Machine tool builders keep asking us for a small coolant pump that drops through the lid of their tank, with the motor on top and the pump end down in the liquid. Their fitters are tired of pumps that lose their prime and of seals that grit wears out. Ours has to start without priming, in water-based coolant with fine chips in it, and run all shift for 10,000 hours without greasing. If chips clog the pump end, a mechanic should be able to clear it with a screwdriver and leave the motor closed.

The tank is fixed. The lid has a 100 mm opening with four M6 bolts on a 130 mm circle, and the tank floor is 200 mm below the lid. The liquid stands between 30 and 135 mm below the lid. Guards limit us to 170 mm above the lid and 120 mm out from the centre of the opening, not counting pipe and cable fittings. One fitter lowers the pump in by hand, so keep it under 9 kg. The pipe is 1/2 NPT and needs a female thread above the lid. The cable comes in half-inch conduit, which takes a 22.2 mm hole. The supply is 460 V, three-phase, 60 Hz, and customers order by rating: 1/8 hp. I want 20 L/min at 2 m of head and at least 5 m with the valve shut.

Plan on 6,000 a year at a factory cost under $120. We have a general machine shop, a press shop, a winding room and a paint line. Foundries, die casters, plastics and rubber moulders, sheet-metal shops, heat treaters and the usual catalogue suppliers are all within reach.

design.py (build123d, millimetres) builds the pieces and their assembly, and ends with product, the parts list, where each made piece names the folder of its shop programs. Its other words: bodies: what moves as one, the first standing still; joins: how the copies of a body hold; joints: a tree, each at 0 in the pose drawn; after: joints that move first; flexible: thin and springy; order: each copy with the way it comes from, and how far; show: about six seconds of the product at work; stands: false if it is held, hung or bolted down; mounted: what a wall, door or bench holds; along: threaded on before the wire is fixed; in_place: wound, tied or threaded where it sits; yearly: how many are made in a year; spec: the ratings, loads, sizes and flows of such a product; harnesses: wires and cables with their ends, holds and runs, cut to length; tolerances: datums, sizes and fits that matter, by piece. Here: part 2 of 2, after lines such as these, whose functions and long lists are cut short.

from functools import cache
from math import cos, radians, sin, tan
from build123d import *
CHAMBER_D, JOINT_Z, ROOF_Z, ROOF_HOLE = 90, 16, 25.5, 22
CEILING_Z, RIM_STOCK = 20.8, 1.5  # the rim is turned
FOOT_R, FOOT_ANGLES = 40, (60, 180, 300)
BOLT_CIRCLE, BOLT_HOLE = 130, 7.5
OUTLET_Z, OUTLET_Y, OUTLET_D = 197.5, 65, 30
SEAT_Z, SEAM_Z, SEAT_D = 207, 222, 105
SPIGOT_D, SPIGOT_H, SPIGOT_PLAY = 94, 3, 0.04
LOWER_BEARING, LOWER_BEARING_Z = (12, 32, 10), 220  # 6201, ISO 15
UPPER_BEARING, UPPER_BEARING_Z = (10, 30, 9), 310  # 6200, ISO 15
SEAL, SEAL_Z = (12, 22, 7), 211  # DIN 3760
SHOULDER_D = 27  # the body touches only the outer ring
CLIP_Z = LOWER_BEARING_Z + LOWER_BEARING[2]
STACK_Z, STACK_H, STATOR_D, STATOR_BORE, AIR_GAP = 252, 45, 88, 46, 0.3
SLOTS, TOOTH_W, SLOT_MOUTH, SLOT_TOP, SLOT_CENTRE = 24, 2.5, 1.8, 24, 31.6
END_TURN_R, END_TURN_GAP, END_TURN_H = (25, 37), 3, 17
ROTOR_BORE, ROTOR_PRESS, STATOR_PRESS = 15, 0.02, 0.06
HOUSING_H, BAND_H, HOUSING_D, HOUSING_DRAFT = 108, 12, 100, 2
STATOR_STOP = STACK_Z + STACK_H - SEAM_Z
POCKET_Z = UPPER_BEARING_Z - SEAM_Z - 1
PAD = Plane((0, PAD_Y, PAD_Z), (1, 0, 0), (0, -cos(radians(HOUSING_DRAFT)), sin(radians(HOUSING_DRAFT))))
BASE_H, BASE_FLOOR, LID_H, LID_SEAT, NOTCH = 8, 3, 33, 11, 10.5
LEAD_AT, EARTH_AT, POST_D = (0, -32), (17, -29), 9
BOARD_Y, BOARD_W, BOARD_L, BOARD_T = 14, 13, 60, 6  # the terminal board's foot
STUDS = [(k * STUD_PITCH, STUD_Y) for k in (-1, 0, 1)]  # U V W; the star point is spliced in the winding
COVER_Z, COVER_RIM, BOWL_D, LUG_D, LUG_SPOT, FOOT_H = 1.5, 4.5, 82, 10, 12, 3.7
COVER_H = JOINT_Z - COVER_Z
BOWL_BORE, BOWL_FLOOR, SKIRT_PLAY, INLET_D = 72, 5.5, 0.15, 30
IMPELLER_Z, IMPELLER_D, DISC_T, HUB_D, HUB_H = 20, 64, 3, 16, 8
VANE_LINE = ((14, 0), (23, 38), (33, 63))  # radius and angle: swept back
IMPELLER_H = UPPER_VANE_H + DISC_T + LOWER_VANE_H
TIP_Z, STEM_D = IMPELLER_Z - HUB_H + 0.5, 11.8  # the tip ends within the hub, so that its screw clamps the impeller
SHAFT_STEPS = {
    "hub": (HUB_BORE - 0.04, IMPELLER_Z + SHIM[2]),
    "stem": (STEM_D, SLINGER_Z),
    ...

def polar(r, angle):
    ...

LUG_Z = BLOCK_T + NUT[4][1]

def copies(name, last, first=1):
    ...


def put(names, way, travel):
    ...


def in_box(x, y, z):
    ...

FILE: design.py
def lug(k):
    """The ring terminal on stud k, which points down its bay."""
    x, y = STUDS[k]
    return {"on": f"Terminal stud-{k + 1}", "by": "ring M4", "at": in_box(x, y + BOARD_Y, BASE_H + LUG_Z), "out": tuple(-PAD.y_dir), "row": OUT}


LEADS = {"U": ("L1", "brown"), "V": ("L2", "black"), "W": ("L3", "grey")}
AMPS = 0.3
CREAM = "#dcdbb0 paint"
ABOVE, BELOW, OUT = (0, 0, 1), (0, 0, -1), tuple(PAD.z_dir)
LOWER = ["Lower bearing inner ring-1", "Lower bearing outer ring-1"]
UPPER = ["Upper bearing inner ring-1", "Upper bearing outer ring-1"]
PAPERS = [f"{tier} phase paper-{k}" for k in (1, 2) for tier in ("Inner", "Outer")]

product = {
    "name": "Vertical immersion coolant pump",
    "yearly": 6000,
    "pieces": {
        "Pump body": {"folder": "body", "material": "cast iron", "finish": CREAM},
        "Motor housing": {"folder": "housing", "material": "cast iron", "finish": CREAM},
        "Bottom cover": {"folder": "bottom_cover", "material": "cast iron", "finish": CREAM},
        "Shaft": {"folder": "shaft", "material": "steel C45", "finish": CREAM},
        "Impeller": {"folder": "impeller", "material": "brass CC754S", "finish": "brass"},
        "Slinger": {"folder": "slinger", "material": "rubber NBR", "finish": "#55502d rubber"},  # a stripe of white tyre paint across the rim shows which way it turns
        "Neck guard": {"folder": "neck_guard", "material": "stainless steel 304", "finish": "stainless steel"},
        "Stator core": {"folder": "stator_core", "material": "electrical steel M400-50A", "finish": "steel"},
        "Slot liner": {"folder": "slot_liner", "material": "polyester film", "finish": "white plastic", "flexible": True},
        "Slot wedge": {"folder": "slot_wedge", "material": "polyester film", "finish": "white plastic", "flexible": True},
        "Stator winding": {"folder": "winding", "material": "copper winding", "finish": "copper"},
        "Inner phase paper": {"folder": "inner_paper", "material": "polyester film", "finish": "white plastic", "flexible": True},
        "Outer phase paper": {"folder": "outer_paper", "material": "polyester film", "finish": "white plastic", "flexible": True},
        "Rotor core": {"folder": "rotor_core", "material": "electrical steel M400-50A", "finish": "#8a8d90 paint"},
        "Rotor cage": {"folder": "rotor_cage", "material": "aluminium A380", "finish": "aluminium"},
        "Box base": {"folder": "box_base", "material": "aluminium A380", "finish": CREAM},
        "Box lid": {"folder": "box_lid", "material": "aluminium A380", "finish": CREAM},
        "Pad gasket": {"folder": "pad_gasket", "material": "foam", "finish": "#c4c296 rubber"},  # closed-cell nitrile sponge
        "Lid gasket": {"folder": "lid_gasket", "material": "foam", "finish": "#c4c296 rubber"},  # closed-cell nitrile sponge
        "Terminal board": {"folder": "terminal_board", "material": "bakelite", "finish": "#3a2418 plastic"},
        "Rating label": {"folder": "label", "material": "polyester film", "finish": "white plastic", "flexible": True},
        "Lower bearing inner ring": {"bought": "BEARING 6201"},  # both bearings are the sealed kind, 2RS, greased for life
        "Lower bearing outer ring": {"bought": "BEARING 6201"},
        "Upper bearing inner ring": {"bought": "BEARING 6200"},
        "Upper bearing outer ring": {"bought": "BEARING 6200"},
        "Wave washer": {"bought": "wave spring washer for bearing 6200, 29.6 x 24.7 x 0.4, 45 N", "material": "spring steel", "finish": "bright steel", "grams": 0.7, "flexible": True},
        "Circlip": {"bought": "bore circlip DIN 472 32 x 1.2, groove 33.7 x 1.3", "material": "spring steel", "finish": "blackened spring steel", "grams": 2.3, "flexible": True},
        "Lacing": {"bought": "polyester lacing tape 1.6 x 0.3, class F", "material": "fabric", "finish": "white fabric", "grams": 0.4, "flexible": True},
        "Lip seal": {"bought": "rotary shaft seal 12 x 22 x 7, type A, fkm", "material": "rubber FKM", "finish": "black rubber", "grams": 4.1},
        "Grommet": {"bought": "rubber grommet for a 10 mm hole, 10 x 7, 1.5 mm panel", "material": "rubber", "finish": "black rubber", "grams": 0.7, "flexible": True},
        "Lock washer": {"bought": "spring lock washer M4, DIN 127 B, 4.1 x 7.6 x 0.9", "material": "stainless steel 304", "finish": "stainless steel", "grams": 0.2},
        "Guard washer": {"bought": "spring lock washer M4, DIN 127 B, 4.1 x 7.6 x 0.9", "material": "stainless steel 304", "finish": "stainless steel", "grams": 0.2},
        "Housing washer": {"bought": "spring lock washer M6, DIN 127 B, 6.1 x 11.8 x 1.6", "material": "spring steel", "finish": CREAM, "grams": 0.9},
        "Cover washer": {"bought": "spring lock washer M5, DIN 127 B, 5.1 x 9.2 x 1.2", "material": "stainless steel 304", "finish": CREAM, "grams": 0.4},
        "Box washer": {"bought": "spring lock washer M4, DIN 127 B, 4.1 x 7.6 x 0.9", "material": "spring steel", "finish": "zinc steel", "grams": 0.2},
        "Toothed washer": {"bought": "toothed lock washer M4, DIN 6797 A, 4.3 x 8", "material": "spring steel", "finish": "zinc steel", "grams": 0.1},
        "Impeller shim": {"bought": "shim ring 8 x 14 x 0.5, stainless, DIN 988", "material": "stainless steel 304", "finish": "stainless steel", "grams": 0.4},
        "Impeller washer": {"bought": "large washer M4, ISO 7093, 4.3 x 12 x 1", "material": "stainless steel 304", "finish": "stainless steel", "grams": 0.8},
        "Impeller screw": {"bought": "ISO7045 M4x12", "material": "stainless steel 304", "finish": "stainless steel"},
        "Guard screw": {"bought": "ISO7045 M4x10", "material": "stainless steel 304", "finish": "stainless steel"},
        "Housing screw": {"bought": "ISO7045 M6x25", "finish": CREAM},
        "Cover screw": {"bought": "ISO7045 M5x20", "finish": CREAM},
        "Lid screw": {"bought": "ISO7045 M4x20", "finish": CREAM},
        "Base screw": {"bought": "ISO7045 M4x12"},
        "Board screw": {"bought": "ISO7045 M4x14"},
        "Board washer": {"bought": "ISO7089 M4"},
        "Earth screw": {"bought": "ISO7045 M4x20"},
        "Earth washer": {"bought": "ISO7089 M4"},
        "Terminal stud": {"bought": "ISO4017 M4x12", "material": "brass", "finish": "brass"},
        "Terminal nut": {"bought": "ISO4032 M4", "material": "brass", "finish": "brass"},
    },
    "bodies": {
        "frame": ["Pump body-1"],
        "rotor": ["Shaft-1", "Rotor core-1", "Rotor cage-1", LOWER[0], UPPER[0], "Slinger-1", "Impeller shim-1", "Impeller-1", "Impeller washer-1",
                  "Lock washer-1", "Impeller screw-1"],
    },
    "joins": [
        ["Stator core-1", "Motor housing-1", "press"],
        *[[name, "Stator core-1", "glue"] for name in copies("Slot liner", SLOTS)],  # held by the winding's varnish
        *[["Stator winding-1", name, "glue"] for name in copies("Slot liner", SLOTS) + copies("Slot wedge", SLOTS) + PAPERS + copies("Lacing", 2)],  # dipped in varnish and baked
        *[["Terminal board-1", name, "overmould"] for name in copies("Terminal stud", 3)],
        ["Rotor cage-1", "Rotor core-1", "overmould"],
        ["Rotor core-1", "Shaft-1", "press"],  # shrunk on at 250 C
        *[[name, "Shaft-1", "press"] for name in (LOWER[0], UPPER[0])],
        ["Slinger-1", "Shaft-1", "press"],  # held in its groove by its own stretch
        ["Lip seal-1", "Pump body-1", "press"],
        ["Rating label-1", "Motor housing-1", "glue"],
    ],
    "joints": [{"name": "spin", "type": "hinge", "on": "frame", "moves": "rotor", "at": [0, 0, LOWER_BEARING_Z], "axis": BELOW}],
    "order": [
        {"group": "stator", "steps": [
            {"put": ["Stator core-1"]},
            put(copies("Slot liner", SLOTS), ABOVE, 55),
            put(copies("Slot wedge", SLOTS), ABOVE, 55),
            {"put": ["Stator winding-1"], "in_place": "wound"},  # coils wound on formers and drawn in with their wedges, a phase at a time
            put(PAPERS[:2], ABOVE, 20),
            put(PAPERS[2:], BELOW, 20),
            {"put": copies("Lacing", 2), "in_place": "tied"}]},  # the lower one also binds in the sleeved star point and lead joints
        {"group": "terminals", "steps": [
            {"put": ["Terminal board-1"]},
            put(copies("Terminal stud", 3), OUT, 25),  # moulded in
            put(copies("Terminal nut", 3), OUT, 20)]},
        {"group": "motor", "steps": [
            {"put": ["Motor housing-1"]},
            put("Wave washer-1", BELOW, 105),  # stuck in its pocket with grease
            put("@stator", BELOW, 100),
            put("Pad gasket-1", OUT, 10),
            put("Box base-1", OUT, 15),
            put("Grommet-1", OUT, 15),
            put(copies("Toothed washer", 4), OUT, 20),
            put(copies("Base screw", 4), OUT, 20),
            put("@terminals", OUT, 15),
            put(copies("Board washer", 2), OUT, 20),
            put(copies("Box washer", 2), OUT, 20),
            put(copies("Board screw", 2), OUT, 30),
            put("Earth washer-1", OUT, 25),
            put("Earth washer-2", OUT, 25),
            put(copies("Box washer", 6, 3), OUT, 25),
            put([*copies("Terminal nut", 6, 4), "Earth screw-1"], OUT, 45)]},
        {"group": "cast rotor", "steps": [
            {"put": ["Rotor core-1"]},
            put("Rotor cage-1", ABOVE, 60)]},  # die-cast in place through the slots
        {"group": "spindle", "steps": [
            {"put": ["Shaft-1"]},
            put("@cast rotor", ABOVE, 80),
            put(UPPER, ABOVE, 15),
            put("Circlip-1", BELOW, 235),  # sprung into its groove with bent pliers as the spindle seats
            put(LOWER, BELOW, 235)]},
        {"put": ["Pump body-1"]},
        put("Lip seal-1", ABOVE, 25),  # its lip is packed with grease
        put("Slinger-1", (-1, 0, 0), 80),  # a fork holds it at its height until the shaft's groove arrives
        put("@spindle", ABOVE, 235),
        put("@motor", ABOVE, 105),
        put(copies("Housing washer", 2), ABOVE, 10),
        put(copies("Housing screw", 2), ABOVE, 30),
        put("Impeller shim-1", BELOW, 20),
        put("Impeller-1", BELOW, 20),
        put("Impeller washer-1", BELOW, 15),
        put("Lock washer-1", BELOW, 15),
        put("Impeller screw-1", BELOW, 25),
        put("Bottom cover-1", BELOW, 20),
        put(copies("Cover washer", 3), BELOW, 10),
        put(copies("Cover screw", 3), BELOW, 25),
        put("Lid gasket-1", OUT, 30),
        put("Box lid-1", OUT, 30),
        put(copies("Toothed washer", 8, 5), OUT, 25),
        put(copies("Lid screw", 4), OUT, 45),
        put("Rating label-1", (-1, 0, 0), 15),
        put("Neck guard-1", (0, -1, 0), 110),
        put("Guard washer-1", (0, -1, 0), 15),
        put("Guard screw-1", (0, -1, 0), 25),
    ],
    "harnesses": [{
        "name": "Motor leads", "after": "Board screw-1",  # the leads come on the stator and are fed out as it goes in
        "ends": {"coil": {"on": "Stator winding-1", "by": "lead", "at": [0, -END_TURN_R[1], in_box(*LEAD_AT, 0)[2]], "out": [0, -1, 0], "row": [1, 0, 0], "pitch": 1.8},
                 **{name: lug(k) for k, name in enumerate(LEADS)}},
        "holds": {"fork": {"at": in_box(12, -17, 12), "along": tuple(PAD.y_dir)}},  # low in the box, on the side away from the conduit
        "runs": [{"via": ["coil", 47, in_box(*LEAD_AT, 4), "fork"], "cover": "white sleeve"},
                 ["fork", 48, in_box(6, -3, 17), in_box(-9, -2, 19), "U"], ["fork", 34, in_box(8, -3, 21), "V"], ["fork", 30, "W"]],
        "wires": [[net, f"coil.{k + 1}", f"{name}.1", f"AWG22 silicone 600 V {colour}", AMPS] for k, (name, (net, colour)) in enumerate(LEADS.items())],
    }],
    "spec": {
        "volts": 460, "watts": 150,  # three-phase input; cable, conduit, fuses and overload relay belong to the machine served
        "rpm": 3400, "size": [None, None, SEAM_Z + HOUSING_H], "grams": 8450,
        "mates": [["Pump body-1", "1/2 NPT"], ["Pump body-1", f"PCD {BOLT_CIRCLE}"]],
        "loads": [{"joint": "spin", "newton_metres": 2.2}, {"on": "Impeller-1", "newtons": 40, "way": BELOW}, {"in": "Pump body-1", "bar": 0.7}],
        "flows": [{"of": "water-based coolant", "bar": 0.6, "in": [INLET_D / 2 - 4, 0, COVER_Z + 2], "out": [0, OUTLET_Y - 3, OUTLET_Z]}],
    },
    "tolerances": {
        "Pump body": {"datums": [[SEAT_D / 2 - 2, 0, SEAM_Z], [(SPIGOT_D - SPIGOT_PLAY) / 2, 0, SEAM_Z + 1]],
                      "features": [{"at": [(SPIGOT_D - SPIGOT_PLAY) / 2, 0, SEAM_Z + 1], "size": "h7"}, {"at": [LOWER_BEARING[1] / 2, 0, CLIP_Z - 4], "size": "H7"},
                                   {"at": [SEAL[1] / 2, 0, SEAL_Z + 3], "size": "H8"}, {"at": [(BOWL_BORE - SKIRT_PLAY) / 2, 0, JOINT_Z - 1], "position": 0.2},
                                   *[{"at": [x, 0, z], "place": 0.1} for x, z in ((SHOULDER_D / 2 + 1, LOWER_BEARING_Z), (ROOF_HOLE, CEILING_Z), (FOOT_R, JOINT_Z))]]},
        "Bottom cover": {"datums": [[FOOT_R, 0, COVER_H]], "features": [{"at": [INLET_D, 0, BOWL_FLOOR], "place": 0.05}]},
        "Impeller": {"datums": [[HUB_D / 2 - 1, 0, 0]], "features": [{"at": [*polar(*VANE_LINE[1]), -IMPELLER_H], "place": 0.05}]},
        "Motor housing": {"features": [{"at": [SPIGOT_D / 2, 0, 2], "size": "H7"}, {"at": [STATOR_D / 2, 0, STATOR_STOP - 10], "size": "JS7"},
                                       {"at": [UPPER_BEARING[1] / 2, 0, POCKET_Z + 4], "size": "H7"}]},
        "Stator core": {"features": [{"at": [(STATOR_D + STATOR_PRESS) / 2, 0, STACK_H / 2], "size": "js6"}]},
        "Rotor core": {"features": [{"at": [ROTOR_BORE / 2, 0, STACK_H / 2], "size": "JS6"}]},
        "Shaft": {"features": [{"at": [SHAFT_STEPS[name][0] / 2, 0, SHAFT_STEPS[name][1] - TIP_Z - 4], "size": band}
                               for name, band in (("seal track", "js6"), ("lower journal", "h5"), ("rotor", "js5"), ("upper journal", "h5"))]},
    },
    "stands": False, "mounted": ["Pump body-1"],
    "show": [{"move": {"spin": 360}, "seconds": 2}, {"move": {"spin": 2520}, "seconds": 4, "steady": True}],
}
